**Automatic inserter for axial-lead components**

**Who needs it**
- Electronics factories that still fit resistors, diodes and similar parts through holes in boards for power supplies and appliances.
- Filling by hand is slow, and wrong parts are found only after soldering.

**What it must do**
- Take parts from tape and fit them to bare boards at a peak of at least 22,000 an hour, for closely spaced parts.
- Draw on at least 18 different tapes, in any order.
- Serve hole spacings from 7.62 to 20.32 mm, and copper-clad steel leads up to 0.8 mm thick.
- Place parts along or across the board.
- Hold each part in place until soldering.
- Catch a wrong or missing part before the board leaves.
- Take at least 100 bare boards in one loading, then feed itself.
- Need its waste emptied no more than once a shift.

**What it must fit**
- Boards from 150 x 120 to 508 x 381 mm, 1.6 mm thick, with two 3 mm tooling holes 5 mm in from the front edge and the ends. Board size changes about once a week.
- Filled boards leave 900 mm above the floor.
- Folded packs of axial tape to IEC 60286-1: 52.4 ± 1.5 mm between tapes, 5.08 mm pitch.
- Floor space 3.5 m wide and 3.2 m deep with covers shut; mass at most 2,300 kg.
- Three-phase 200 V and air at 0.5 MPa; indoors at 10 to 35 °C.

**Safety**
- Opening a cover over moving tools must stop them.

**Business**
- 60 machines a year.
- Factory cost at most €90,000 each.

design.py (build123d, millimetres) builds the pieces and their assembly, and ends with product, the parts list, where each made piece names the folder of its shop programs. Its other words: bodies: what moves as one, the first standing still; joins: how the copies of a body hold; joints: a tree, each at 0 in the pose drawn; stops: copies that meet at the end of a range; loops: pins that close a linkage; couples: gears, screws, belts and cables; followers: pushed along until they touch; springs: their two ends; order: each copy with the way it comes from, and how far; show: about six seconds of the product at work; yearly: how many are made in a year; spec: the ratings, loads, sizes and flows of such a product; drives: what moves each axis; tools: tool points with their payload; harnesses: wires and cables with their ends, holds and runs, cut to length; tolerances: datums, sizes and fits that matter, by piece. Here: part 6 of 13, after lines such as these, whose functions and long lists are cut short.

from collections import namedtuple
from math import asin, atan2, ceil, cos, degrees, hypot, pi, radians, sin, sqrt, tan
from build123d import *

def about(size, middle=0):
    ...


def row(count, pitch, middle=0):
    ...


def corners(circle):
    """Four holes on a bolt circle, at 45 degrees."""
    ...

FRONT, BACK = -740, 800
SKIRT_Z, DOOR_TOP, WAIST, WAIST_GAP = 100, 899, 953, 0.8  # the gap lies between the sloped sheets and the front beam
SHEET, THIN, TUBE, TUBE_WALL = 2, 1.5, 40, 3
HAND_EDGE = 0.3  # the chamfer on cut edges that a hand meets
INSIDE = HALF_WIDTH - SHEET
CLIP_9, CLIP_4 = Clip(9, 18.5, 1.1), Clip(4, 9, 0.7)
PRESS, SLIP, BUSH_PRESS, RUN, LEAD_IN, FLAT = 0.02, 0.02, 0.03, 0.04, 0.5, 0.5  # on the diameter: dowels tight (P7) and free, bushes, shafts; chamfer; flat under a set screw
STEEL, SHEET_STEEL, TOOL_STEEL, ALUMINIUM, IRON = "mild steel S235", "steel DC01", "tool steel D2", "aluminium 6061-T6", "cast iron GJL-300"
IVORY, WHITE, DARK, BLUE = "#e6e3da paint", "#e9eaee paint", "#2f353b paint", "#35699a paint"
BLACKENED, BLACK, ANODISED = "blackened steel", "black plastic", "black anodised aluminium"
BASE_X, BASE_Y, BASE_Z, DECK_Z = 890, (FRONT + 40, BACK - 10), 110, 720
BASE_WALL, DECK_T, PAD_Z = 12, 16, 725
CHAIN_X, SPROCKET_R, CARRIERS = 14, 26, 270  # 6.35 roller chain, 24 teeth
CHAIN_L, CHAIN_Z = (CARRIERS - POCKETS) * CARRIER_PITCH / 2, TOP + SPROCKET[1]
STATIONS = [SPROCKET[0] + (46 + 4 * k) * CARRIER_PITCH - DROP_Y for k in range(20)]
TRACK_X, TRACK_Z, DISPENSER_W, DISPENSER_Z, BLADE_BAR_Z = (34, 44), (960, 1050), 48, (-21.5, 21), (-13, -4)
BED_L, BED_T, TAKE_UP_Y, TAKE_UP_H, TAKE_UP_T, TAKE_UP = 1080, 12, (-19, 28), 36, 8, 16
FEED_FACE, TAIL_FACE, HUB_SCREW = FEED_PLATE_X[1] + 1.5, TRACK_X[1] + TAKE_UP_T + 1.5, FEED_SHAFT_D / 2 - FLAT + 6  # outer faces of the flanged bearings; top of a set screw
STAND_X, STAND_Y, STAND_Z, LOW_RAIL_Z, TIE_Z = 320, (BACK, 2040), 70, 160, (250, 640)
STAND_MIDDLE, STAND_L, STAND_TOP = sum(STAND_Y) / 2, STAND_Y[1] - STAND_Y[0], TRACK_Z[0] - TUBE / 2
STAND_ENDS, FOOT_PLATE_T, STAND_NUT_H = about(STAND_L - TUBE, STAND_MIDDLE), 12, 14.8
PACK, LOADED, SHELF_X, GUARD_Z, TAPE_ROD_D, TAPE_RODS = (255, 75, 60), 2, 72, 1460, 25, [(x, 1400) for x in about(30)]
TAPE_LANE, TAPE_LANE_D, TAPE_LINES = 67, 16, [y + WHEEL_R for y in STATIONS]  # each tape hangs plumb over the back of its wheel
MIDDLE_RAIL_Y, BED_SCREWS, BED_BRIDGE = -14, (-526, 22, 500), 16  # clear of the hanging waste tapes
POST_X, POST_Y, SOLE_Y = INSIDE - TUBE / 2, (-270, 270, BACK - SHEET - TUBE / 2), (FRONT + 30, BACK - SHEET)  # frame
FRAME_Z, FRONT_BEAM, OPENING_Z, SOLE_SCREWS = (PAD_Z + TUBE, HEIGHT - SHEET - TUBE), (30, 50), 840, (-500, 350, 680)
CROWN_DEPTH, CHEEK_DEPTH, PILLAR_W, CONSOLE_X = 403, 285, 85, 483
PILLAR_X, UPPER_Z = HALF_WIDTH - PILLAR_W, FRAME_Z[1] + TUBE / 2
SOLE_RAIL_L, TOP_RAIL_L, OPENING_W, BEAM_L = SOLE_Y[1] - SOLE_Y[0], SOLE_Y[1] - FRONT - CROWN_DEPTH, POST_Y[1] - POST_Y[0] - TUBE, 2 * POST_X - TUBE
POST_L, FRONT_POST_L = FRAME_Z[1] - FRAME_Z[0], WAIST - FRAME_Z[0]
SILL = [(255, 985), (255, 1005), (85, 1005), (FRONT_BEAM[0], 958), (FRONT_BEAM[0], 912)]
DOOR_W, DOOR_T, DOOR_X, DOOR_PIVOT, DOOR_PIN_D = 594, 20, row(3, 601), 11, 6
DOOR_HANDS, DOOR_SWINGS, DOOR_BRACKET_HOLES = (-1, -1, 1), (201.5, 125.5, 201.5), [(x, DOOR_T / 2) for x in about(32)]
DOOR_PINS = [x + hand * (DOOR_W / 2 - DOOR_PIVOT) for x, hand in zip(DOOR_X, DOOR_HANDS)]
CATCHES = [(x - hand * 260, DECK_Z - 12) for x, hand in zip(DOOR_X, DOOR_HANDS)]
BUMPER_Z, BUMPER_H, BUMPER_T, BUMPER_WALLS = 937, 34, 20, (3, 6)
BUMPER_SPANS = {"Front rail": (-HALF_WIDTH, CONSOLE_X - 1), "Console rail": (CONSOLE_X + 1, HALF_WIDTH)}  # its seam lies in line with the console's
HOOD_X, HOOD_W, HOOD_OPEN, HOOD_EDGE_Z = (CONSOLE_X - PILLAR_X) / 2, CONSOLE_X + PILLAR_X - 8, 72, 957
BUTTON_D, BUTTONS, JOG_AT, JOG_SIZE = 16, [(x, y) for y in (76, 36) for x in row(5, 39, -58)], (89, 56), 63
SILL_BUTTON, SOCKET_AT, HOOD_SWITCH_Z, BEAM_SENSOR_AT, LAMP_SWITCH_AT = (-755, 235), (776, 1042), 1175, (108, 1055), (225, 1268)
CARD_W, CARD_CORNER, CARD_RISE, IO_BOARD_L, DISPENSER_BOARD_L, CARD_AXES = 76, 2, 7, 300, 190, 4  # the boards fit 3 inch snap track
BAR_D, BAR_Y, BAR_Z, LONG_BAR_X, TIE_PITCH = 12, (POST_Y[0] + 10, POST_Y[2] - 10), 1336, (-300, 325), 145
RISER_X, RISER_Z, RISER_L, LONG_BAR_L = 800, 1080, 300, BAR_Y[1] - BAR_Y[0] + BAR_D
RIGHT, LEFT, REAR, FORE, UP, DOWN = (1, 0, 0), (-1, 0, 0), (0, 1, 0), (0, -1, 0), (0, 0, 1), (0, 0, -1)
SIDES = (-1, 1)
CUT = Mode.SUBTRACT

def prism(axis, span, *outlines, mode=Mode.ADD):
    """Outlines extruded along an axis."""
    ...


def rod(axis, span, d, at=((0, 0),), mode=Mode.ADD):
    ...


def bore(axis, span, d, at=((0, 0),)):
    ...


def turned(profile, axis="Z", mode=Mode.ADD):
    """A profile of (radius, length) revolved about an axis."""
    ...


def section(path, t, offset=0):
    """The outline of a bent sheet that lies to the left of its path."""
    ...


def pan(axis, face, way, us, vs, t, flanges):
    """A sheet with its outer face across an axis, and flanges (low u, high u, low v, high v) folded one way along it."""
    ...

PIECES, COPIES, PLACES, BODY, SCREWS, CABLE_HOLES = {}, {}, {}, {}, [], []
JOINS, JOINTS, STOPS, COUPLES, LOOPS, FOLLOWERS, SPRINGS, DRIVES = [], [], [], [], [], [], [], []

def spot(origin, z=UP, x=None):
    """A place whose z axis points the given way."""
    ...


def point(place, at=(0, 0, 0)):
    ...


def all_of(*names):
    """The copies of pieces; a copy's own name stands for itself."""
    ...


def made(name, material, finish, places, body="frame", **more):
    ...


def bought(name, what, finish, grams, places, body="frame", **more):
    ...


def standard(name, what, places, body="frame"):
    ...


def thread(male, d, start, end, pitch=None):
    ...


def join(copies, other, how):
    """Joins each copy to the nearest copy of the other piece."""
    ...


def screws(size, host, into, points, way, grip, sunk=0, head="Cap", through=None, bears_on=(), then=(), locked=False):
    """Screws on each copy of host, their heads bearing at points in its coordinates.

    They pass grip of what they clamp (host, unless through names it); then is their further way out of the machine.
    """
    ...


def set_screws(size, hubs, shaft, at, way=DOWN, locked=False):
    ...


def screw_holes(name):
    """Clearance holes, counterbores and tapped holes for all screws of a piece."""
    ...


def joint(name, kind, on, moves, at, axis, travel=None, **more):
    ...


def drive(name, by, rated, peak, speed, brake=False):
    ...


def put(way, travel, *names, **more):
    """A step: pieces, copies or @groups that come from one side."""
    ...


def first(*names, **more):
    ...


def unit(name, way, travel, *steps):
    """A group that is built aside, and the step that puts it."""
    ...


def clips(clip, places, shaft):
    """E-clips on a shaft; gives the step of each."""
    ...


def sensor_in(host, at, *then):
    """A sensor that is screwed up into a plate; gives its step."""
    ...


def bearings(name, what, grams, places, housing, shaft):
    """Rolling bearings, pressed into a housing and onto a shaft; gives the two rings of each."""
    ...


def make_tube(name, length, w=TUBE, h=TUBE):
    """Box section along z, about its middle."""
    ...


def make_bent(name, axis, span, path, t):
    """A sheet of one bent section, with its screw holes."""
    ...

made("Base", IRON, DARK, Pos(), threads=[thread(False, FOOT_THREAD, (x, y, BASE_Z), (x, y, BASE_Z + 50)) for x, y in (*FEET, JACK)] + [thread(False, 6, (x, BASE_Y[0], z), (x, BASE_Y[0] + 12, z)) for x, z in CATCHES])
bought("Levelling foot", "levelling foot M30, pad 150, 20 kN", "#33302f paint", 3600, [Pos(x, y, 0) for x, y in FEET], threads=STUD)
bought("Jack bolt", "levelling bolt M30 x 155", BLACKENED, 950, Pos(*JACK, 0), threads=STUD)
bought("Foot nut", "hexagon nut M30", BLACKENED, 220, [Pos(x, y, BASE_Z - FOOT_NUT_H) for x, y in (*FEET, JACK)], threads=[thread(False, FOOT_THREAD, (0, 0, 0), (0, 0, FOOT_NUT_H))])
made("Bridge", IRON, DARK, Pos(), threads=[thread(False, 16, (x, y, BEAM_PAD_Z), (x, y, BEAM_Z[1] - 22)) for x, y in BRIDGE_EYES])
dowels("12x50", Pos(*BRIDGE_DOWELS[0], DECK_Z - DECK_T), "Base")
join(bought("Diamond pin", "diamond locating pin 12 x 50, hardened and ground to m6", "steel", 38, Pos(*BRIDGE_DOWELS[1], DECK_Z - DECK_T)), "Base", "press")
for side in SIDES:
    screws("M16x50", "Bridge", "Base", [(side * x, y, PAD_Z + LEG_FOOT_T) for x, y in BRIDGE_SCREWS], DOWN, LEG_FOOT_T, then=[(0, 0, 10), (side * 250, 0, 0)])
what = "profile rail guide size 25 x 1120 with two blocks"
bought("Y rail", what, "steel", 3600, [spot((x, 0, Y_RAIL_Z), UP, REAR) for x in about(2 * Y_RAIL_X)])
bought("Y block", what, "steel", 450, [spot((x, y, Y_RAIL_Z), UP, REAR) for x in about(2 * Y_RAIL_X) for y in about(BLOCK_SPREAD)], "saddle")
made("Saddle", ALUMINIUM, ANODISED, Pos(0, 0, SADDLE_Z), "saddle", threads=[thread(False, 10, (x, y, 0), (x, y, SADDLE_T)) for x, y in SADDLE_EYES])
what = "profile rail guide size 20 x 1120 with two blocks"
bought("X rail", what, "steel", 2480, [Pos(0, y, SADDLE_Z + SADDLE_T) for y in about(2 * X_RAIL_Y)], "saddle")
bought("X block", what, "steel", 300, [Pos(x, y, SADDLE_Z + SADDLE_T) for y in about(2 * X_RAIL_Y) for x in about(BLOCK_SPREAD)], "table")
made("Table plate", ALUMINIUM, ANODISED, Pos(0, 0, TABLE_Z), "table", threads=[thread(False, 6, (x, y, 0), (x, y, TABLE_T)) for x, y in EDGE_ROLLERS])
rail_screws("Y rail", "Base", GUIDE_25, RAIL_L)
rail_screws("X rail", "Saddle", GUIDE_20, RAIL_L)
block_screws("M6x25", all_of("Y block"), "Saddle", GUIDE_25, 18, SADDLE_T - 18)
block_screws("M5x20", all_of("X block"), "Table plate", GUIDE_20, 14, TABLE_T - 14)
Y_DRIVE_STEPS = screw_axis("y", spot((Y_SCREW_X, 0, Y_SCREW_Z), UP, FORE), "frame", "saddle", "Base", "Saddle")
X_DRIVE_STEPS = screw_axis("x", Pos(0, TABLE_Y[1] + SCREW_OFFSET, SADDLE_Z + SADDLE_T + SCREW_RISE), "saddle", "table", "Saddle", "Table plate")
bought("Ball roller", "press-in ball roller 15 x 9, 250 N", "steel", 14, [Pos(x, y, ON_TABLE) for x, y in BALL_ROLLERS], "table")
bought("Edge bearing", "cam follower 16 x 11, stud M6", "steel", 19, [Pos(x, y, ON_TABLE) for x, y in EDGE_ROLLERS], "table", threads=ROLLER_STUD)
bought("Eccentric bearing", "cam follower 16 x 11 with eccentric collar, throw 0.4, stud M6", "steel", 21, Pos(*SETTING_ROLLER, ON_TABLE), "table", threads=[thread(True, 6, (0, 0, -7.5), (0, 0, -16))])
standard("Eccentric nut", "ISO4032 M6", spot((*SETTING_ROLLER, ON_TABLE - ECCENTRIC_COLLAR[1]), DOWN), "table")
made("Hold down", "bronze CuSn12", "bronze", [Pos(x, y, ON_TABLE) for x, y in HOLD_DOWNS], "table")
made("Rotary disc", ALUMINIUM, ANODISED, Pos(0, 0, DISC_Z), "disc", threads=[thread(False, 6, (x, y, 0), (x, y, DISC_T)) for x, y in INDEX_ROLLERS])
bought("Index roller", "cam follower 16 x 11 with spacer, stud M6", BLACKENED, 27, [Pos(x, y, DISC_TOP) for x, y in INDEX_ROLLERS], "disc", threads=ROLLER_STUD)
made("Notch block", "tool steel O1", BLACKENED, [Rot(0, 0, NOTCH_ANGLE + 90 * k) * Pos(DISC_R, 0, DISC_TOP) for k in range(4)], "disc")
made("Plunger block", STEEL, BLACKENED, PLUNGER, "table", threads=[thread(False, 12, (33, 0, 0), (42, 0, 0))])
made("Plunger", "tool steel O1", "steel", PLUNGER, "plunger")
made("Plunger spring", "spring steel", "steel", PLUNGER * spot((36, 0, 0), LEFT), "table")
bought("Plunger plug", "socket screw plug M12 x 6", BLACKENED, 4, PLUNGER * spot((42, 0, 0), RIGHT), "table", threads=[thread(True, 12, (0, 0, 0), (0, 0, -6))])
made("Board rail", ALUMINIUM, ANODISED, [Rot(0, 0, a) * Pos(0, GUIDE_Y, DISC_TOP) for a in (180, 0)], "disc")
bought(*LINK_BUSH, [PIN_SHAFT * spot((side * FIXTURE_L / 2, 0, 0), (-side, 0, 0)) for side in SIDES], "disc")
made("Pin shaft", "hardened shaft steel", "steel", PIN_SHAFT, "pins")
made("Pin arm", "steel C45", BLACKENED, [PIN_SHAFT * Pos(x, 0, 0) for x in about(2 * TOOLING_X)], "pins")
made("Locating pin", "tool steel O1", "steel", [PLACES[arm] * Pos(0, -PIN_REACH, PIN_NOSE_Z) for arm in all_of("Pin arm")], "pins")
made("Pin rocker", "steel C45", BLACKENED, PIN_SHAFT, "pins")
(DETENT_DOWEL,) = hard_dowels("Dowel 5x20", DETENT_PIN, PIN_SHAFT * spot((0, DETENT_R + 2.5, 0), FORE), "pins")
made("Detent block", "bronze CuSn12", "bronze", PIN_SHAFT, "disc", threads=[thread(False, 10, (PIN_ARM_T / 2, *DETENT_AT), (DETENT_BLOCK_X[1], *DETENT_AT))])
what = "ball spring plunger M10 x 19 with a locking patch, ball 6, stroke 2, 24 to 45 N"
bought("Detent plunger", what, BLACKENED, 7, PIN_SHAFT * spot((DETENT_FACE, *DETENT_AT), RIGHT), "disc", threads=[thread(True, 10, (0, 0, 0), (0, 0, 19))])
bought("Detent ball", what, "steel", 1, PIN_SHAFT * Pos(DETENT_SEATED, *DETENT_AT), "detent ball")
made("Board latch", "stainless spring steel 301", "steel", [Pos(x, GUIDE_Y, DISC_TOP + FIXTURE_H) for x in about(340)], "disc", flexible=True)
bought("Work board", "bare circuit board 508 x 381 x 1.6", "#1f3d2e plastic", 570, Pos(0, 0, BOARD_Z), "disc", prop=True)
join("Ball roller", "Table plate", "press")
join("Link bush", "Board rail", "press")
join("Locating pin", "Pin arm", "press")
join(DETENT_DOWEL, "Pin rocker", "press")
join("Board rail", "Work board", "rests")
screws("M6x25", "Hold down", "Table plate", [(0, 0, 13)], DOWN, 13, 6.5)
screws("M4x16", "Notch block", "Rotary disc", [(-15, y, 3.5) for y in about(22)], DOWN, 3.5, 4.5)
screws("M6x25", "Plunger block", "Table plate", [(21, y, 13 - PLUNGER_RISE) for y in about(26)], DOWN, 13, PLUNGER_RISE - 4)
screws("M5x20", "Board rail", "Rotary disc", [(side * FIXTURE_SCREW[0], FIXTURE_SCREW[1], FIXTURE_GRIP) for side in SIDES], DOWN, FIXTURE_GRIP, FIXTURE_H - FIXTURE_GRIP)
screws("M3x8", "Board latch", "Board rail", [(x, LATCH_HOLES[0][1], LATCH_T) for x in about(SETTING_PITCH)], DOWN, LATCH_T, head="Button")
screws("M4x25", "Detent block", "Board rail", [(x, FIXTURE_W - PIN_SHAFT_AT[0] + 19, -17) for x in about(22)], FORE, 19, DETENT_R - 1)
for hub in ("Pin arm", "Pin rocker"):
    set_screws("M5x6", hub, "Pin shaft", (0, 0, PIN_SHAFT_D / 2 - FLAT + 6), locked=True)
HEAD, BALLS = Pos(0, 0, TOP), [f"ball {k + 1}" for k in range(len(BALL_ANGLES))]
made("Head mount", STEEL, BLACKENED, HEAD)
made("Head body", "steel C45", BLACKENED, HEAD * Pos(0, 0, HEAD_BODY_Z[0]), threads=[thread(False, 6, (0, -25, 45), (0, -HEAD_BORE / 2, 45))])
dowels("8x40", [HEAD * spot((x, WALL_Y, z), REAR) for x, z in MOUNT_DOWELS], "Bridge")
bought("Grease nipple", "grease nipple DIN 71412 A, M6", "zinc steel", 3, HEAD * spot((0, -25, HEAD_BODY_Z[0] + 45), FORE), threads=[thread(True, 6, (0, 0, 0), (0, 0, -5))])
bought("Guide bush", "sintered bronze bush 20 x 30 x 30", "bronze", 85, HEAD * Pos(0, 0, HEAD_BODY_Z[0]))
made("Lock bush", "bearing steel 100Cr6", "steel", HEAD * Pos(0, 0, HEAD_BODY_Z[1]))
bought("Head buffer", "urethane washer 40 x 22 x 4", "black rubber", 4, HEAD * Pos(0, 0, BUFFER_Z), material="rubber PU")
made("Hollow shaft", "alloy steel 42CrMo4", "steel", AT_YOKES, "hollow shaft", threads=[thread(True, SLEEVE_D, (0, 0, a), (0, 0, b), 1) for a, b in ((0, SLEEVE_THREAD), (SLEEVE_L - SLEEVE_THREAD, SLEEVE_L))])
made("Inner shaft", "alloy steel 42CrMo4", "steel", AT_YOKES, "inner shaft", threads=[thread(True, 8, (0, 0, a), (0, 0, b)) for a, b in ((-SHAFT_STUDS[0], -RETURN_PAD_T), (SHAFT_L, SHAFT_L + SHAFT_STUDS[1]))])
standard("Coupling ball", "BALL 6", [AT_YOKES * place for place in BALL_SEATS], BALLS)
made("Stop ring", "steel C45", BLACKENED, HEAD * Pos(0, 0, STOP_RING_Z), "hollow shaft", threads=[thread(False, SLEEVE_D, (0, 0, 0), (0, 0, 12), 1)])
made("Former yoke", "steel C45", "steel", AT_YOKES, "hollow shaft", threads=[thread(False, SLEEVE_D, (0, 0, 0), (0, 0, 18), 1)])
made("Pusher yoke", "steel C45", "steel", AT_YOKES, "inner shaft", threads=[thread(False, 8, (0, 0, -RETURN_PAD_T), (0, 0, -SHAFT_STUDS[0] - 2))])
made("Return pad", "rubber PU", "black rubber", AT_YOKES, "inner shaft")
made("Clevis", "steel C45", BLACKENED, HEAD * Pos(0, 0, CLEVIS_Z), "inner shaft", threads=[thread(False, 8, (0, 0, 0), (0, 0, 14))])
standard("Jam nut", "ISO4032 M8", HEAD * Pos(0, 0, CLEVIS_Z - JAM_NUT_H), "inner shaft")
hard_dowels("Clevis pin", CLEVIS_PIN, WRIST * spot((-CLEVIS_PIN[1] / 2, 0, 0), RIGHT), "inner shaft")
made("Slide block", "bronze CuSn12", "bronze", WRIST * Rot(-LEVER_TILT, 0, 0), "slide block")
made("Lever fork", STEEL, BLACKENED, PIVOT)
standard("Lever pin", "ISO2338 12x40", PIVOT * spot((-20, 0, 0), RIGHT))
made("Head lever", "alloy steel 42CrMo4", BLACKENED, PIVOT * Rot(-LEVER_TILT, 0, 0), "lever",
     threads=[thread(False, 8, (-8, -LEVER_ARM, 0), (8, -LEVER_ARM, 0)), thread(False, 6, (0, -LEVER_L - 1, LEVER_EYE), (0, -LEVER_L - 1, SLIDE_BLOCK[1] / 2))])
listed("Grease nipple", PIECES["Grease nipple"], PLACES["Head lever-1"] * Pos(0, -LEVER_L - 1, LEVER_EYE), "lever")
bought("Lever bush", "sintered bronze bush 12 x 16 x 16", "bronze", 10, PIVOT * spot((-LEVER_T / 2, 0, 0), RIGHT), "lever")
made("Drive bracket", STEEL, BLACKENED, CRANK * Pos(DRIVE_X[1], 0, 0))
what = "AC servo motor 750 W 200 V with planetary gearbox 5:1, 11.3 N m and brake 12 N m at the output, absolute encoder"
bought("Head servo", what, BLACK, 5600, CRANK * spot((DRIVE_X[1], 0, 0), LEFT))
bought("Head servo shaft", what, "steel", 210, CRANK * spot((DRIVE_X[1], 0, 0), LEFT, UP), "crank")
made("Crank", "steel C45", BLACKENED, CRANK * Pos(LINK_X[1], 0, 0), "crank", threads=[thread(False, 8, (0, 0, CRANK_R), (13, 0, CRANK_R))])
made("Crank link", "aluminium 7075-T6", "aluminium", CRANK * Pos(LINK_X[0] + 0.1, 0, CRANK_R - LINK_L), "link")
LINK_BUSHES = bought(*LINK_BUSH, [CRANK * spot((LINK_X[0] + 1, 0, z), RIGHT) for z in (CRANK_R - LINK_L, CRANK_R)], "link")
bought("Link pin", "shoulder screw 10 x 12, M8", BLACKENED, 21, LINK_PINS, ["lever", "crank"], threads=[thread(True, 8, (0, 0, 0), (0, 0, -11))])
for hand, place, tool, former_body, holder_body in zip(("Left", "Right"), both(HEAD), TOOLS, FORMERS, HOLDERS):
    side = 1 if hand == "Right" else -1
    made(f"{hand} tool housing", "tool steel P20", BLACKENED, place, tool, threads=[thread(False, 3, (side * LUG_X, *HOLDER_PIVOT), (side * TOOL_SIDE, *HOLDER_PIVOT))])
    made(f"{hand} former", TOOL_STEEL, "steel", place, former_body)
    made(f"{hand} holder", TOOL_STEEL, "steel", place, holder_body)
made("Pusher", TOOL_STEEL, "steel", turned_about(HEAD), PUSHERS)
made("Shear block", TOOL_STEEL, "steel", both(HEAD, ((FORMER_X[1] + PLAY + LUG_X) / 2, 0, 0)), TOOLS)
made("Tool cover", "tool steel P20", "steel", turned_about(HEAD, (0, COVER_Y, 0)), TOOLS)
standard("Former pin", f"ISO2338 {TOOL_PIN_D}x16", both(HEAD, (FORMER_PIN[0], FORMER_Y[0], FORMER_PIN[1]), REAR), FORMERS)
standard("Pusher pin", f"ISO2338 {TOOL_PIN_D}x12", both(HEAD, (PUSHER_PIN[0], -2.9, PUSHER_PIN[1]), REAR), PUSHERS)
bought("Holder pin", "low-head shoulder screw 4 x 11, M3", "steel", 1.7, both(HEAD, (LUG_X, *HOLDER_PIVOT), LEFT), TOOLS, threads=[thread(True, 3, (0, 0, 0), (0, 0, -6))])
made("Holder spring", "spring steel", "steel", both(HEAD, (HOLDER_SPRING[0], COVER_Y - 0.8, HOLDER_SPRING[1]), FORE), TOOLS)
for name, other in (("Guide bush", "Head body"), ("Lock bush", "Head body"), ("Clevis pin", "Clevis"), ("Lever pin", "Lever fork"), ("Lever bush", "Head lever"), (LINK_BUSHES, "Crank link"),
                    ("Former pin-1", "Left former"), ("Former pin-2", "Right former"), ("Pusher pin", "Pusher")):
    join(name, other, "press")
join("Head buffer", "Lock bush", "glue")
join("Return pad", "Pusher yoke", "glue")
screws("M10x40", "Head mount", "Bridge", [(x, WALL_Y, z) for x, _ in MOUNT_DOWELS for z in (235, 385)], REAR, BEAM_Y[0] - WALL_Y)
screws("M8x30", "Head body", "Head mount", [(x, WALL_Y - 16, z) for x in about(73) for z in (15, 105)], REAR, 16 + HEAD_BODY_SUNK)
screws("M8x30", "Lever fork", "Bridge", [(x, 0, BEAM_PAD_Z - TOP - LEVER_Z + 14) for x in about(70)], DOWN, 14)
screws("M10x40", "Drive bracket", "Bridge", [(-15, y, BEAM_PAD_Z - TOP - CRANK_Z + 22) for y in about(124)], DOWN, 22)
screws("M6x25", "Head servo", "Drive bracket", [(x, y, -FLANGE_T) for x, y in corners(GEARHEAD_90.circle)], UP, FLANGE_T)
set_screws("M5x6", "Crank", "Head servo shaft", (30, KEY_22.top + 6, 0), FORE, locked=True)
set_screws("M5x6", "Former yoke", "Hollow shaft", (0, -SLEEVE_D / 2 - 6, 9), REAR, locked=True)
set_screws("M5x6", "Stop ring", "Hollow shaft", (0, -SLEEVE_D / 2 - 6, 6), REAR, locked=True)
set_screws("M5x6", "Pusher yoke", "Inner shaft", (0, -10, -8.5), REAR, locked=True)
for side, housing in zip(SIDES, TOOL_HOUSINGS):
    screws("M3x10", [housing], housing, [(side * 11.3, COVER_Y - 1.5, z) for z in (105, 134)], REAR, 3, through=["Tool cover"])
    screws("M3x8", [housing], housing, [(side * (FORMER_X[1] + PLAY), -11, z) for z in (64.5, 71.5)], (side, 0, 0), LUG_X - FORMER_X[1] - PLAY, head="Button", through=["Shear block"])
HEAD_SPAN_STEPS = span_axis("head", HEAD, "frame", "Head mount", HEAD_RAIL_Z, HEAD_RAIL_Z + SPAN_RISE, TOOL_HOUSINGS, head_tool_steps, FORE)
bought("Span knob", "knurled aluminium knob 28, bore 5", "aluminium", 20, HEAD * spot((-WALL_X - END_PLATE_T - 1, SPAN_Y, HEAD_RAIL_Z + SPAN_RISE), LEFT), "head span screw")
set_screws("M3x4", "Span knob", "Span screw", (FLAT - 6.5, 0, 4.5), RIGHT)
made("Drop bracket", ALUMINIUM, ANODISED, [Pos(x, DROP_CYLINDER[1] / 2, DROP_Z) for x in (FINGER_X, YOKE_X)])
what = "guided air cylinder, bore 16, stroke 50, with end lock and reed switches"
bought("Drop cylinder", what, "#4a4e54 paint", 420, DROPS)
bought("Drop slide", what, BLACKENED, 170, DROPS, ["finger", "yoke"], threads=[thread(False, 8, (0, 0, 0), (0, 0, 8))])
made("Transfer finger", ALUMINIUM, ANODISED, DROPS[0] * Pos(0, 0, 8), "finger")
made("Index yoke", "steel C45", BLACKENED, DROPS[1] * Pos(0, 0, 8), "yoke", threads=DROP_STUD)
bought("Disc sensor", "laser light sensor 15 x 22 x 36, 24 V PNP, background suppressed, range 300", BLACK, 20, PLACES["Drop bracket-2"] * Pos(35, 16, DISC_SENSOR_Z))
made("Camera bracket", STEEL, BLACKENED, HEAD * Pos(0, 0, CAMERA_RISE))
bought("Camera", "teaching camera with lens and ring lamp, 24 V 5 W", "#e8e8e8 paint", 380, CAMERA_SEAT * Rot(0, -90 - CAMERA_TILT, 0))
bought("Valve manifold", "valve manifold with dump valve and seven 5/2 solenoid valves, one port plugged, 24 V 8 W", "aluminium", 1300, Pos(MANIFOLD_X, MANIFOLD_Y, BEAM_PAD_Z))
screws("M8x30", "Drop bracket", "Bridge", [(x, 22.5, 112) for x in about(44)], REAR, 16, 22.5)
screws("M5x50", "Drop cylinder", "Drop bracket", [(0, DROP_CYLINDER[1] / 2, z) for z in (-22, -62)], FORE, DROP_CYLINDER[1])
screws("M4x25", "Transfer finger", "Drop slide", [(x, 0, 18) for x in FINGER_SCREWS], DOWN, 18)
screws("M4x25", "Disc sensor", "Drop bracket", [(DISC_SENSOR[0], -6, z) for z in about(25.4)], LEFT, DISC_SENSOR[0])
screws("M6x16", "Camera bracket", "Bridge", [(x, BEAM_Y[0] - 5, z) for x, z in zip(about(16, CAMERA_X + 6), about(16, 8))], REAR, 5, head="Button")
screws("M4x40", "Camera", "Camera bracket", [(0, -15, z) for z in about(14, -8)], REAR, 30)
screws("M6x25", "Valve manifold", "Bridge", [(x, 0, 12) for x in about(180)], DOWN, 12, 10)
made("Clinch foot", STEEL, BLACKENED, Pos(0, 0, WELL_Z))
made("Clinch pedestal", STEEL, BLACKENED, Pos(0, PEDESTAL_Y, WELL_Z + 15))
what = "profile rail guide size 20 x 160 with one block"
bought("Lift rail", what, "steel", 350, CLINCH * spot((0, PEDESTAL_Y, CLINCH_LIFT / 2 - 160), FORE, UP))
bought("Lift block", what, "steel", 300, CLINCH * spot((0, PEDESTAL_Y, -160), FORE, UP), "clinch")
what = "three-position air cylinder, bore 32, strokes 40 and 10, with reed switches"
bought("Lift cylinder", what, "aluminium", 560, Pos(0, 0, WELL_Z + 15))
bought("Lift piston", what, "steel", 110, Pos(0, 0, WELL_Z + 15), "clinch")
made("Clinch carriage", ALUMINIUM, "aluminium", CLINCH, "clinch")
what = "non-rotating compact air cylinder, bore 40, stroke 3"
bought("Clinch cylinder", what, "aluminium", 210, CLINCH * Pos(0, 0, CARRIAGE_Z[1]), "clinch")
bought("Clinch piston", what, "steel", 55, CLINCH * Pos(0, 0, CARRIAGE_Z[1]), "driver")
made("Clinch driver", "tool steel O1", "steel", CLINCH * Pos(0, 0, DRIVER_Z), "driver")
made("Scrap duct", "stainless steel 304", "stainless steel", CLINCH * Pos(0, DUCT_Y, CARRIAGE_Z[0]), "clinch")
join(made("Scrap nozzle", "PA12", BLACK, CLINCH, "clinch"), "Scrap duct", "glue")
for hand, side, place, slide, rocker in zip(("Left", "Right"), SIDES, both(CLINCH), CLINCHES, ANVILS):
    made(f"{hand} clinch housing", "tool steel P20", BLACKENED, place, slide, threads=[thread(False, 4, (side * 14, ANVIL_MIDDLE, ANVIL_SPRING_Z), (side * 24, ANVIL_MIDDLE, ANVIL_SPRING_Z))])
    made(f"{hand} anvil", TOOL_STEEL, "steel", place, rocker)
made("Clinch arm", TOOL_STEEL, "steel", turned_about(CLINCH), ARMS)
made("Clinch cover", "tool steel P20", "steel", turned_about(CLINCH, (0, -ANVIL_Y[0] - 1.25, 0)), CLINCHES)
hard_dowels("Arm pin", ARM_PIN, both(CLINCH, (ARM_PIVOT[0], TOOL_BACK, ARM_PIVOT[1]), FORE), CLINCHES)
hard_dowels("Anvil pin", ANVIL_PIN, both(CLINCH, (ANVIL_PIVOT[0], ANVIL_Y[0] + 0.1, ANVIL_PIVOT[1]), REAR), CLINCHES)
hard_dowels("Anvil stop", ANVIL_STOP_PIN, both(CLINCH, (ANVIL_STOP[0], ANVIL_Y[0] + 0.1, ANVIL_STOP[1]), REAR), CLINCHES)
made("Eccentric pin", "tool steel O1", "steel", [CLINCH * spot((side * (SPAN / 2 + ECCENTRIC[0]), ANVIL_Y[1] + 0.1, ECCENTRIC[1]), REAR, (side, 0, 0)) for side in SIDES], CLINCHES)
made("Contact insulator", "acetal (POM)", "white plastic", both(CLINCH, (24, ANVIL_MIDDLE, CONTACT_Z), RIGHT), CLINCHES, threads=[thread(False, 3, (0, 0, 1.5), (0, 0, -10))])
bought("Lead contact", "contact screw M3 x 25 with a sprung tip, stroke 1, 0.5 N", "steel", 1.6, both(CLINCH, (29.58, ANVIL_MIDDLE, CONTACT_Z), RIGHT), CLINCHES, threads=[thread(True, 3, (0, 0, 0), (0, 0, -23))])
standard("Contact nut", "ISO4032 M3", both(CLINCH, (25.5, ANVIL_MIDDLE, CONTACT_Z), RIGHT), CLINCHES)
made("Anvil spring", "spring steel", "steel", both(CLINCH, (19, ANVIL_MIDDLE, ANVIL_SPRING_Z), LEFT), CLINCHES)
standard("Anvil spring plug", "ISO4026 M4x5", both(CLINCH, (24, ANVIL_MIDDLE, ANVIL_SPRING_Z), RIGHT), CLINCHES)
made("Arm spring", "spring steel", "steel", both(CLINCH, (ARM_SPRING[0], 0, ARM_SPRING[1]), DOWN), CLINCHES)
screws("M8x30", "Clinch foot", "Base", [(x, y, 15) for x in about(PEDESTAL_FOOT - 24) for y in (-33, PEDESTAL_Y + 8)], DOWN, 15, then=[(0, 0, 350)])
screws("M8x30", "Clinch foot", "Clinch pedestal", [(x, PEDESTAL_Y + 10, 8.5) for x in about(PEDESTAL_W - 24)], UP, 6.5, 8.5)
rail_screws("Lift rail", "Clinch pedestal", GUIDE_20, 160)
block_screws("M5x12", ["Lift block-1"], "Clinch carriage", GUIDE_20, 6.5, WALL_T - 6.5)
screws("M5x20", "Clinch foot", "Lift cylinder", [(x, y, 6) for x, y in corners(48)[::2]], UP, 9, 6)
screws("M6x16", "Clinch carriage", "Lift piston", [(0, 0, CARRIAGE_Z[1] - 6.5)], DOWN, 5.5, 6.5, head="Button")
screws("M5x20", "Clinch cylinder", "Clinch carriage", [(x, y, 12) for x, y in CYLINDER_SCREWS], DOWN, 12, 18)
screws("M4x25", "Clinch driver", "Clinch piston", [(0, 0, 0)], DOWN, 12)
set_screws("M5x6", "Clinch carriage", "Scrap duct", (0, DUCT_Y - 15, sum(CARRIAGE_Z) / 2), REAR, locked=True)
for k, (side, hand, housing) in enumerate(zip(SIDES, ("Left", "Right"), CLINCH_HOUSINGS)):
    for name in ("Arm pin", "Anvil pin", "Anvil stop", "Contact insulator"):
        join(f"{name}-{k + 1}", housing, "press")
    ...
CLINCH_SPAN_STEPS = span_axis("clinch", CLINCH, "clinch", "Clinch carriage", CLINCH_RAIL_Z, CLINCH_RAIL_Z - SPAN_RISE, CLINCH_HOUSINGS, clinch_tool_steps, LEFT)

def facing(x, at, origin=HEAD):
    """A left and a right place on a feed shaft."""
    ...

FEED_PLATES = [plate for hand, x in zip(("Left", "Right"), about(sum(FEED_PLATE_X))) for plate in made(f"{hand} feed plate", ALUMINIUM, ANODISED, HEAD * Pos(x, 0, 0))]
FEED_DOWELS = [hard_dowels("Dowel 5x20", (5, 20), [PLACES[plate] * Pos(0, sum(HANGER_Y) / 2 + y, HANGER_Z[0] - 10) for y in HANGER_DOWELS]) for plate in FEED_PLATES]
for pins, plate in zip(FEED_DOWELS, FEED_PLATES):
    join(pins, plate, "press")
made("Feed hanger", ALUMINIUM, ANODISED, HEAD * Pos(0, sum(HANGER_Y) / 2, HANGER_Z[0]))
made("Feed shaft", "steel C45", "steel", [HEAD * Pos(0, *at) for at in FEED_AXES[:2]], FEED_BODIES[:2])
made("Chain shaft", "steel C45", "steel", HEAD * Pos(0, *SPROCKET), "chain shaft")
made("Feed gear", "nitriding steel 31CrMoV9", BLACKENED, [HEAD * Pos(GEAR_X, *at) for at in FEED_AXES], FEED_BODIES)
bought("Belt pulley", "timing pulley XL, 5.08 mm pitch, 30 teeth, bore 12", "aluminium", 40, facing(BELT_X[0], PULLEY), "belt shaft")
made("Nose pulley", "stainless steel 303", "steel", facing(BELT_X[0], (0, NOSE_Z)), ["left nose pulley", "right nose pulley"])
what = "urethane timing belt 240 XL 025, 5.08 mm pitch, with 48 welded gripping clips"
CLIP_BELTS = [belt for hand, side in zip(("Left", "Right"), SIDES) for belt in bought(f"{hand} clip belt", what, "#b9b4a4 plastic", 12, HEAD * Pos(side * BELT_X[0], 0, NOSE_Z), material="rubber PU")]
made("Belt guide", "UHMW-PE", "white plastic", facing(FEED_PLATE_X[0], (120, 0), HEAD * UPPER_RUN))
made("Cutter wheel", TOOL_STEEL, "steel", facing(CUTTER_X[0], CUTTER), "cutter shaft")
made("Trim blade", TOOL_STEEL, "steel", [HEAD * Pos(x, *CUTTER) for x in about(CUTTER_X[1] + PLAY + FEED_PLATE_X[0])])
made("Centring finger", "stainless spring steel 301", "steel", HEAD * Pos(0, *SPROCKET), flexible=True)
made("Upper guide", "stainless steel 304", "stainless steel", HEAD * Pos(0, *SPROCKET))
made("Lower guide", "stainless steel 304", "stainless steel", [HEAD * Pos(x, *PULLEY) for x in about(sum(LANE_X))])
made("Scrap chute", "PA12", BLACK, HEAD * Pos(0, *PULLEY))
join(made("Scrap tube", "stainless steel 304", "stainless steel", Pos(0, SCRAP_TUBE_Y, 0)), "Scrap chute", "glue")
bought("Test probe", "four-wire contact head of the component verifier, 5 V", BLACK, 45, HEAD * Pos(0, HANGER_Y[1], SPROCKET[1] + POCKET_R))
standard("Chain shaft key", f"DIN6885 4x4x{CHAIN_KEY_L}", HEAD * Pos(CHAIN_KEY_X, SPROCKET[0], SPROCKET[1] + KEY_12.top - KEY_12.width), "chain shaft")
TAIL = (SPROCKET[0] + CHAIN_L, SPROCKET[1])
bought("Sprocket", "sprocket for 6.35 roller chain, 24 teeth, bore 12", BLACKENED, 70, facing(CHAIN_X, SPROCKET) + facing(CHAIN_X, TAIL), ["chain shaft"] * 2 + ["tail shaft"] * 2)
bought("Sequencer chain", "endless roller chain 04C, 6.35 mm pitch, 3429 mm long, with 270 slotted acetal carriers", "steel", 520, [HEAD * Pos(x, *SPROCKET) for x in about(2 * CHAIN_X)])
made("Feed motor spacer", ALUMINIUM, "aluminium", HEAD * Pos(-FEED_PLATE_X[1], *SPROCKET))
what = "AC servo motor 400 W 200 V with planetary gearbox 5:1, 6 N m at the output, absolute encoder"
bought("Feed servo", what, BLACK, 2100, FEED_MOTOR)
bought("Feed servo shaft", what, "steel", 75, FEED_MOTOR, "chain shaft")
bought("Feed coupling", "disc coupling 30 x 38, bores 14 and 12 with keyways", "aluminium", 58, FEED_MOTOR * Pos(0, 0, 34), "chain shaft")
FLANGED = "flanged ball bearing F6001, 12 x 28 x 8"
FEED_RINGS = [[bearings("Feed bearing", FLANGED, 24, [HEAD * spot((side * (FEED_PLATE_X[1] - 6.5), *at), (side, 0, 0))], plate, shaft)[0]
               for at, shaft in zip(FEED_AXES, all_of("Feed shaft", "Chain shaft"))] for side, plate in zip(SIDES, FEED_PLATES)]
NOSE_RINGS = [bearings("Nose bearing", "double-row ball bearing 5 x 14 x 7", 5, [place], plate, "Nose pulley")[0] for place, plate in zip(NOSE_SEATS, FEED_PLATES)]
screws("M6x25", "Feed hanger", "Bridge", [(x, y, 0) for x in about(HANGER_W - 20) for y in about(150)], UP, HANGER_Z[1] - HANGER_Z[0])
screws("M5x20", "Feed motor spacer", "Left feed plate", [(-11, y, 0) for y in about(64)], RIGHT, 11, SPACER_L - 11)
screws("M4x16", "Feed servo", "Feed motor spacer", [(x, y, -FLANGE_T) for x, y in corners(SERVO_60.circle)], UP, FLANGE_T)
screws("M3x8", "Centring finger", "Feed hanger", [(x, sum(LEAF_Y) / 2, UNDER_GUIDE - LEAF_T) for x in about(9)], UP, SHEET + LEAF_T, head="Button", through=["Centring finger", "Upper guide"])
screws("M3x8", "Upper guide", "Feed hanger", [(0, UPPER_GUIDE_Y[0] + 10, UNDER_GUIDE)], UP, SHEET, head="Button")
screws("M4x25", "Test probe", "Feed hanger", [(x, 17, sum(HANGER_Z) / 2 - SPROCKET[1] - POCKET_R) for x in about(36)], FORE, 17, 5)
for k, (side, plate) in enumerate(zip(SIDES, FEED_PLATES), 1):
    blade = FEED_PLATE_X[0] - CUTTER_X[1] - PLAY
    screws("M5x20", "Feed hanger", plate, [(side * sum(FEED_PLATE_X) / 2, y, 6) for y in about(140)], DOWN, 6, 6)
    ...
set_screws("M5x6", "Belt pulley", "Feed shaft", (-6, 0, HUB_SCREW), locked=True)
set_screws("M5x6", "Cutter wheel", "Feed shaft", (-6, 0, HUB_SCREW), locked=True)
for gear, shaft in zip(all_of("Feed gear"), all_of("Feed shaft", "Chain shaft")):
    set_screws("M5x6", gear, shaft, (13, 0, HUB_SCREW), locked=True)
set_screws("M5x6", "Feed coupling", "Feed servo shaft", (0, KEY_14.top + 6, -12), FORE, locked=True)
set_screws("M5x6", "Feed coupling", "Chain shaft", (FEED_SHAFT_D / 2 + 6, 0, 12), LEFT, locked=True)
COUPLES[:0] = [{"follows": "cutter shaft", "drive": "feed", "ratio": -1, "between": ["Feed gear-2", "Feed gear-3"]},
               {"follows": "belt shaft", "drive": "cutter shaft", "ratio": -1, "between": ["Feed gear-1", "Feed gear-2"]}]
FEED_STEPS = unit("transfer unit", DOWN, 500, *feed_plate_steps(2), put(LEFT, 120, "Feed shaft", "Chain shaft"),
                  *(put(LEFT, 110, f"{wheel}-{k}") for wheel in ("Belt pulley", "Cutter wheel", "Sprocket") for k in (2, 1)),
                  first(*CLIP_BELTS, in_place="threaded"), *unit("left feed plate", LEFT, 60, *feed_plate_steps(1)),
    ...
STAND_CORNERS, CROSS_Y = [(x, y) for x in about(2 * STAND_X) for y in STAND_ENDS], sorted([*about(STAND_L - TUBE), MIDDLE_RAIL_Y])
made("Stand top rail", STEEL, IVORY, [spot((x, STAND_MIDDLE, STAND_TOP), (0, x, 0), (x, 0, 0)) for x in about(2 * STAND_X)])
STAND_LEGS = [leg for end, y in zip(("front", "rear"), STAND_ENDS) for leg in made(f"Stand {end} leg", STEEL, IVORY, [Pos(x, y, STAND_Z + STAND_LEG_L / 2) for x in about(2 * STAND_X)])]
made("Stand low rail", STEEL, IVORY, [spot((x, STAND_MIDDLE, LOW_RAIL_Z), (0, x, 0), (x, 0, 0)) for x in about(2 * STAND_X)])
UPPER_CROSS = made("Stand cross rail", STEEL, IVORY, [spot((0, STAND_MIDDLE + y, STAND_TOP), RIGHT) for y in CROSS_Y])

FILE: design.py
LOWER_CROSS = made("Stand cross rail", STEEL, IVORY, [spot((0, STAND_MIDDLE + y, LOW_RAIL_Z), RIGHT) for y in about(STAND_L - 300)])
made("Stand foot plate", STEEL, IVORY, [Pos(x, y, STAND_Z) for x, y in STAND_CORNERS], threads=[thread(False, 16, (0, 0, 0), (0, 0, -FOOT_PLATE_T))])
bought("Stand foot", "levelling foot M16, pad 60", "#33302f paint", 330, [Pos(x, y, 0) for x, y in STAND_CORNERS], threads=[thread(True, 16, (0, 0, 35), (0, 0, 100))])
standard("Stand foot nut", "ISO4032 M16", [Pos(x, y, STAND_Z - FOOT_PLATE_T - STAND_NUT_H) for x, y in STAND_CORNERS])
for rail in all_of("Stand top rail"):
    join(UPPER_CROSS, rail, "weld")
for rail in all_of("Stand low rail"):
    join(LOWER_CROSS, rail, "weld")
for name in ("Stand top rail", "Stand low rail", "Stand foot plate"):
    join(STAND_LEGS, name, "weld")
made("Track wall", ALUMINIUM, "aluminium", [Pos(x, STAND_MIDDLE, TRACK_Z[0]) for x in about(sum(TRACK_X))])
made("Chain bed", "acetal (POM)", "white plastic", Pos(0, (STATIONS[0] + STATIONS[-1]) / 2, CHAIN_Z + SPROCKET_R - 4.6))
made("Tail shaft", "steel C45", "steel", HEAD * Pos(0, *TAIL), "tail shaft")
TAKE_UPS = made("Take-up block", ALUMINIUM, "aluminium", [HEAD * Pos(side * TRACK_X[1], *TAIL) * Rot(0, 90 - 90 * side, 0) for side in SIDES])
TAIL_RINGS = bearings("Feed bearing", FLANGED, 24, [HEAD * spot((side * (TAIL_FACE - 8), *TAIL), (side, 0, 0)) for side in SIDES], "Take-up block", "Tail shaft")
DISPENSERS, WHEELS = [Pos(0, y, TRACK_Z[1] - DISPENSER_Z[0]) for y in STATIONS], [f"dispenser {k + 1}" for k in range(len(STATIONS))]
made("Dispenser body", ALUMINIUM, "aluminium", DISPENSERS)
made("Dispenser wheel", "tool steel O1", "steel", DISPENSERS, WHEELS)
made("Dispenser blade", TOOL_STEEL, "steel", DISPENSERS)
made("End horn", "PA12", BLACK, DISPENSERS[0] * Pos(0, STATIONS[0] - STATIONS[1], 0))
standard("Dispenser pin", "ISO2338 6x28", [place * spot((TRACK_X[1], 0, 0), LEFT) for place in DISPENSERS])
what, places = "NEMA 17 stepper motor 24 V 1.7 A with single-stage planetary gearbox 10:1, 4.1 N m at the output, index sensor", [place * spot((-TRACK_X[1], 0, 0), RIGHT) for place in DISPENSERS]
bought("Dispenser stepper", what, BLACK, 540, places)
bought("Dispenser stepper shaft", what, "steel", 19, places, WHEELS)

CARDS = spot((-TRACK_X[1], PLACES["Chain bed-1"].position.Y, sum(TRACK_Z) / 2), LEFT, FORE)
BED_HEADS, CARD_PITCH = [(-y, PLACES["Chain bed-1"].position.Z - BED_T / 2 - CARDS.position.Z) for y in BED_SCREWS], STATIONS[CARD_AXES] - STATIONS[0]
bought("Dispenser track", "snap track for 3 inch boards, 1016 long", "grey plastic", 250, CARDS, material="PVC")
made("Dispenser board", "FR4", "green", [CARDS * Pos(-x, 0, CARD_RISE) for x in row(len(STATIONS) // CARD_AXES, CARD_PITCH)])
made("Pack shelf", SHEET_STEEL, IVORY, facing(0, (STAND_MIDDLE, TRACK_Z[0]), Pos()))
bought("Tape pack", "folded pack of taped axial parts, 52.4 tape gap", "#b8935f paper", 700, [Pos(SIDES[k % 2] * (SHELF_X + 2 * SHEET + PACK[0] / 2), y, TRACK_Z[0] + SHEET) for k, y in enumerate(TAPE_LINES[:LOADED])], material="card", prop=True)
RODS = [bar for hand, (x, z) in zip(("Left", "Right"), TAPE_RODS) for bar in made(f"{hand} tape rod", ALUMINIUM, "aluminium", Pos(x, STAND_MIDDLE, z))]
made("Sequencer guard", "PC", "clear", Pos(0, STAND_MIDDLE, TRACK_Z[0] + SHEET))
made("Sequencer side", SHEET_STEEL, IVORY, facing(STAND_X + (TUBE + THIN) / 2, (STAND_MIDDLE, SKIRT_Z), Pos()))
made("Sequencer end", SHEET_STEEL, IVORY, Pos(0, STAND_Y[1], SKIRT_Z))
bought("Tape bin", "vacuum-formed ABS bin 1220 x 300 x 300", "grey plastic", 3900, Pos(0, STAND_MIDDLE, LOW_RAIL_Z + TUBE / 2), material="ABS")
JOINS += [[pack, f"Pack shelf-{k % 2 + 1}", "rests"] for k, pack in enumerate(all_of("Tape pack"))]
JOINS += [["Sequencer guard-1", shelf, "rests"] for shelf in all_of("Pack shelf")] + [["Tape bin-1", rail, "rests"] for rail in LOWER_CROSS]
screws("M5x12", "Track wall", "Track wall", [(0, y, -TUBE_WALL) for y in CROSS_Y], UP, TUBE_WALL, TUBE - TUBE_WALL, through=["Stand cross rail"])
screws("M4x40", TAKE_UPS, "Take-up block", [(-5, TAKE_UP_Y[1] + 32, 0)], FORE, 32, STAND_Y[1] - 2 - TAIL[0] - TAKE_UP_Y[1] - 32, through=["Track wall"])
screws("M5x20", TAKE_UPS, "Track wall", [(TAKE_UP_T, sum(TAKE_UP_Y) / 2, z) for z in about(49)], LEFT, TAKE_UP_T)
join("Dispenser pin", "Dispenser body", "press")
join("Dispenser board", "Dispenser track", "snap")
screws("M4x8", "Dispenser track", "Track wall", [(x, 0, 2) for x in row(3, 450)], DOWN, 2, head="Button")
screws("M5x50", "Dispenser body", "Track wall", [(sum(TRACK_X) / 2, -10, DISPENSER_Z[1])], DOWN, DISPENSER_Z[1] - DISPENSER_Z[0])
screws("M4x25", "End horn", "Track wall", [(x, 15, BLADE_BAR_Z[1]) for x in about(sum(TRACK_X))], DOWN, BLADE_BAR_Z[1] - DISPENSER_Z[0] - 2)
screws("M3x14", "Dispenser body", "Dispenser stepper", [(-TRACK_X[0], y, z) for y, z in corners(28)[::2]], LEFT, 10, head="Button")
for side in SIDES:
    screws("M4x25", "Chain bed", "Chain bed", [(side * TRACK_X[1], y, -BED_T / 2) for y in BED_SCREWS], (-side, 0, 0), 10, through=["Track wall"])
screws("M4x16", "Dispenser body", "Dispenser blade", [(TRACK_X[1], 15.8, -14.8)], LEFT, 10)
for k in (3, 4):
    set_screws("M5x6", f"Sprocket-{k}", "Tail shaft", (-7.5, 0, HUB_SCREW), locked=True)
screws("M4x8", "Pack shelf", "Stand top rail", [(STAND_X, y, SHEET) for y in about(1140)], DOWN, SHEET, head="Button")
for rail, z in (("Stand top rail", STAND_TOP), ("Stand low rail", LOW_RAIL_Z)):
    screws("M4x8", "Sequencer side", rail, [(THIN / 2, y, z - SKIRT_Z) for y in about(900)], LEFT, THIN, head="Button")
screws("M4x8", "Sequencer end", "Stand rear leg", [(x, SHEET, z) for x in about(2 * STAND_X) for z in (60, 780)], FORE, SHEET, head="Button")
for bar in RODS:
    screws("M6x16", bar, bar, [(0, STAND_L / 2 + SHEET, 0)], FORE, SHEET, through=["Sequencer end"], head="Button")
joint("tail shaft", "hinge", "frame", "tail shaft", point(HEAD, (0, *TAIL)), RIGHT)
COUPLES.append({"follows": "tail shaft", "drive": "feed", "between": ["Sprocket-3", "Sprocket-1"], "belt": "Sequencer chain-1"})
COUPLES.append({"follows": "tail shaft", "drive": "feed", "between": ["Sprocket-4", "Sprocket-2"], "belt": "Sequencer chain-2"})

SEQUENCER_STEPS = unit(
    "sequencer stand", REAR, 300, first("Stand top rail-1"), put(RIGHT, 60, *UPPER_CROSS), put(RIGHT, 60, "Stand top rail-2"), put(DOWN, 60, *STAND_LEGS), put(LEFT, 60, "Stand low rail-1"),
    put(DOWN, 160, *LOWER_CROSS), put(RIGHT, 60, "Stand low rail-2"), put(DOWN, 30, "Stand foot plate"),
    *(step for foot, nut in zip(all_of("Stand foot"), all_of("Stand foot nut")) for step in unit(foot.lower(), DOWN, 60, first(foot), put(UP, 70, nut))),
    *unit("chain track", UP, 60, first("Track wall-2"), put(RIGHT, 30, TAKE_UPS[1]), put(RIGHT, 30, *TAIL_RINGS[1]), put(LEFT, 60, "Chain bed", "Tail shaft"),
          sensor_in("Chain bed-1", (0, 14 - BED_L / 2, -BED_T)), put(LEFT, 90, "Sprocket-4"), put(LEFT, 70, "Sprocket-3"), put(LEFT, 40, "Track wall-1"), put(LEFT, 30, TAKE_UPS[0]),
          put(LEFT, 30, *TAIL_RINGS[0]), *clips(CLIP_9, [HEAD * spot((side * TAIL_FACE, *TAIL), (side, 0, 0)) for side in SIDES], "Tail shaft"),
          put(LEFT, 30, "Dispenser track"))) + [first("Sequencer chain", in_place="threaded"), put(LEFT, 30, "Dispenser board"), put(UP, 600, "End horn")]
for k, name in enumerate(WHEELS, 1):
    motor = [f"Dispenser stepper-{k}", f"Dispenser stepper shaft-{k}"]
    joint(name, "hinge", "frame", name, point(DISPENSERS[k - 1]), LEFT)
    drive(name, motor, 3.5, 4.1, 360)
    SEQUENCER_STEPS += unit(name, UP, 600, first(f"Dispenser body-{k}"), put(LEFT, 40, *motor),
                            first(f"Dispenser wheel-{k}", path=[[8, 0, 0], [0, -60, 0]]), put(RIGHT, 40, f"Dispenser pin-{k}"), put(REAR, 30, f"Dispenser blade-{k}"))


# ================================================================ Cabinet frame but for its front and hinge beams
def make_sole_rail():
    return make_tube("Sole rail", SOLE_RAIL_L)


def make_top_rail():
    return make_tube("Top rail", TOP_RAIL_L)


def make_post():
    return make_tube("Post", POST_L)


def make_front_post():
    return make_tube("Front post", FRONT_POST_L)


def make_opening_rail():
    return make_tube("Opening rail", OPENING_W)


def make_hinge_beam():
    return make_tube("Hinge beam", BEAM_L)


def make_roof_beam():
    return make_tube("Roof beam", BEAM_L)


def make_front_beam():
    tube = make_tube("Front beam", 2 * INSIDE, *FRONT_BEAM)
    with BuildPart() as beam:
        add(tube)
        bore("Y", about(FRONT_BEAM[1]), DOOR_PIN_D - PRESS, [((DOOR_T - FRONT_BEAM[0]) / 2, x) for x in DOOR_PINS])
    return beam.part


def make_lacing_bar(length):
    """The cables are tied to it."""
    with BuildPart() as bar:
        rod("Z", about(length), BAR_D)
    return bar.part


def make_cross_bar():
    return make_lacing_bar(BEAM_L)


def make_long_bar():
    return make_lacing_bar(LONG_BAR_L)


def make_riser_bar():
    reach = BEAM_L / 2 - RISER_X
    with BuildPart() as bar:
        with BuildLine(Plane.XZ):
            FilletPolyline((-RISER_L / 2, 0), (-RISER_L / 2, reach), (RISER_L / 2, reach), (RISER_L / 2, 0), radius=2 * BAR_D)
        with BuildSketch():
            with Locations((-RISER_L / 2, 0)):
                Circle(BAR_D / 2)
        sweep()
    return bar.part


def lengthwise(y, z):
    return [spot((x, y, z), REAR) for x in about(2 * POST_X)]


made("Sole rail", STEEL, IVORY, lengthwise(sum(SOLE_Y) / 2, PAD_Z + TUBE / 2))
made("Post", STEEL, IVORY, [Pos(x, y, sum(FRAME_Z) / 2) for x in about(2 * POST_X) for y in POST_Y])
made("Front post", STEEL, IVORY, facing(POST_X, (SOLE_Y[0] + TUBE / 2, (FRAME_Z[0] + WAIST) / 2), Pos()))
made("Opening rail", STEEL, IVORY, lengthwise(0, OPENING_Z - TUBE / 2))
made("Top rail", STEEL, IVORY, lengthwise((FRONT + CROWN_DEPTH + SOLE_Y[1]) / 2, UPPER_Z))
made("Hinge beam", STEEL, IVORY, spot((0, FRONT + CROWN_DEPTH + TUBE / 2, UPPER_Z), RIGHT))
made("Roof beam", STEEL, IVORY, [spot((0, y, UPPER_Z), RIGHT) for y in POST_Y[1:]])
made("Front beam", STEEL, IVORY, spot((0, FRONT + FRONT_BEAM[0] / 2, WAIST - FRONT_BEAM[1] / 2), RIGHT))
for name, other in (("Post", "Sole rail"), ("Post", "Top rail"), ("Front post", "Sole rail"), ("Front post", "Front beam"), ("Top rail", "Hinge beam"), ("Top rail", "Roof beam-1"), ("Top rail", "Roof beam-2")):
    join(name, other, "weld")
join([f"Post-{k}" for k in (1, 2, 4, 5)], "Opening rail", "weld")
made("Cross bar", STEEL, IVORY, [spot((0, y, BAR_Z), RIGHT) for y in BAR_Y])
made("Long bar", STEEL, IVORY, [spot((x, sum(BAR_Y) / 2, BAR_Z + BAR_D), REAR) for x in LONG_BAR_X])
made("Riser bar", STEEL, IVORY, [spot((side * BEAM_L / 2, BAR_Y[0], RISER_Z), (-side, 0, 0), UP) for side in SIDES])
join([f"Post-{k}" for k in (1, 3, 4, 6)], "Cross bar", "weld")
join("Riser bar", "Post", "weld")
for bar in all_of("Cross bar"):
    join("Long bar", bar, "weld")
for side, rail in zip(SIDES, all_of("Sole rail")):
    screws("M10x20", rail, "Base", [(0, TUBE / 2 - TUBE_WALL, y - sum(SOLE_Y) / 2) for y in SOLE_SCREWS], REAR, TUBE_WALL, TUBE - TUBE_WALL, then=[(side * 100, 0, 0)])


def side_frame_steps(k):
    return [first(f"Sole rail-{k}"), put(UP, 30, f"Front post-{k}", *all_of("Post")[3 * k - 3:3 * k]), put(LEFT, 60, f"Opening rail-{k}"), put(UP, 30, f"Top rail-{k}")]


FRAME_STEPS = unit("cabinet frame", UP, 900, *side_frame_steps(1), put(RIGHT, 30, "Hinge beam", "Roof beam", "Cross bar", "Riser bar-1"),
                   *unit("right side frame", RIGHT, 30, *side_frame_steps(2)), put(FORE, 30, "Front beam"), put(LEFT, 30, "Riser bar-2"), put(UP, 30, "Long bar"))


# ================================================================ Doors, front rail and sill
def door(hand, holes=()):
    high = DOOR_TOP - SKIRT_Z
    with BuildPart() as leaf:
        pan("Y", 0, 1, about(DOOR_W), (0, high), THIN, [DOOR_T] * 4)
        bore("Z", (0, high), DOOR_PIN_D + 0.2, [(hand * (DOOR_W / 2 - DOOR_PIVOT), DOOR_T / 2)])
        if holes:
            bore("Y", (0, THIN), 6, holes)
    return leaf.part


def make_door():
    return door(-1)


def make_right_door():
    return door(1, [(x, 743) for x in about(65, 131)])


def make_door_bracket():
    """Serves either hand."""
    depth = BASE_Y[0] - FRONT
    with BuildPart() as bracket:
        prism("X", about(50), section([(1, -3), (depth, -3), (depth, 60)], 3))
        bore("Z", (-3, 0), DOOR_PIN_D - PRESS, DOOR_BRACKET_HOLES)
        screw_holes("Door bracket")
    return bracket.part


def make_door_catch():
    with BuildPart() as catch:
        turned([(0, -10), (3, -10), (3, 0), (6, 0), (6, 24), (12, 24), (12, BASE_Y[0] - FRONT - THIN), (0, BASE_Y[0] - FRONT - THIN)])
    return catch.part


def d_section(wall=0, back=0):
    low, high = about(BUMPER_H - 2 * wall)
    return [(-back, low, 0.5), (-back, high, 0.5), (wall - BUMPER_T, high, 13 - wall), (wall - BUMPER_T, low, 13 - wall)]


def bumper(name):
    """A hollow extrusion, thick at the back for its threads."""
    with BuildPart() as rail:
        prism("X", BUMPER_SPANS[name], d_section())
        prism("X", BUMPER_SPANS[name], d_section(*BUMPER_WALLS), mode=CUT)
        chamfer(rail.faces().filter_by(Axis.X).edges(), HAND_EDGE)
        screw_holes(name)
    return rail.part


def make_front_rail():
    return bumper("Front rail")


def make_console_rail():
    return bumper("Console rail")


def make_table_guard():
    """Shuts the table off from the electrical bays"""
    return make_bent("Table guard", "X", about(BEAM_L - 6), [(0, DOOR_TOP + 2 - PAD_Z), (0, 0), (30, 0)], THIN)


def make_sill():
    with BuildPart() as sill:
        prism("X", about(CONSOLE_X + PILLAR_X - 1), section(SILL, SHEET))
        bore("Z", (SILL[1][1] - SHEET, SILL[1][1]), 7, [(-507 - HOOD_X, 176), (-310 - HOOD_X, 130)])
        bore("Z", (SILL[1][1] - SHEET, SILL[1][1]), BUTTON_D + 0.2, [(SILL_BUTTON[0] - HOOD_X, SILL_BUTTON[1])])
        screw_holes("Sill")
    return sill.part


DOOR_BODIES, PAST_SILL = ["left door", "middle door", "right door"], [(0, 260, 0), (0, 0, 700)]
DOORS = made("Door", SHEET_STEEL, IVORY, [Pos(x, FRONT, SKIRT_Z) for x in DOOR_X[:2]], DOOR_BODIES[:2]) + made("Right door", SHEET_STEEL, IVORY, Pos(DOOR_X[2], FRONT, SKIRT_Z), DOOR_BODIES[2])
made("Door bracket", STEEL, IVORY, [Pos(x - hand * DOOR_BRACKET_HOLES[1][0], FRONT, SKIRT_Z) for x, hand in zip(DOOR_PINS, DOOR_HANDS)])
standard("Lower door pin", "ISO2338 6x12", [Pos(x, FRONT + DOOR_T / 2, SKIRT_Z - 3) for x in DOOR_PINS])
standard("Upper door pin", "ISO2338 6x60", [Pos(x, FRONT + DOOR_T / 2, WAIST - 60) for x in DOOR_PINS])
bought("Door spacer", "nylon spacer 12 x 6.2 x 3.8", BLACK, 0.4, [Pos(x, FRONT + DOOR_T / 2, DOOR_TOP) for x in DOOR_PINS], material="PA6")
what, CATCH_PLACES, CATCH_STUD = "magnetic catch 24 on a stud M6, 40 N", [spot((x, BASE_Y[0], z), FORE) for x, z in CATCHES], [thread(True, 6, (0, 0, 0), (0, 0, -10))]
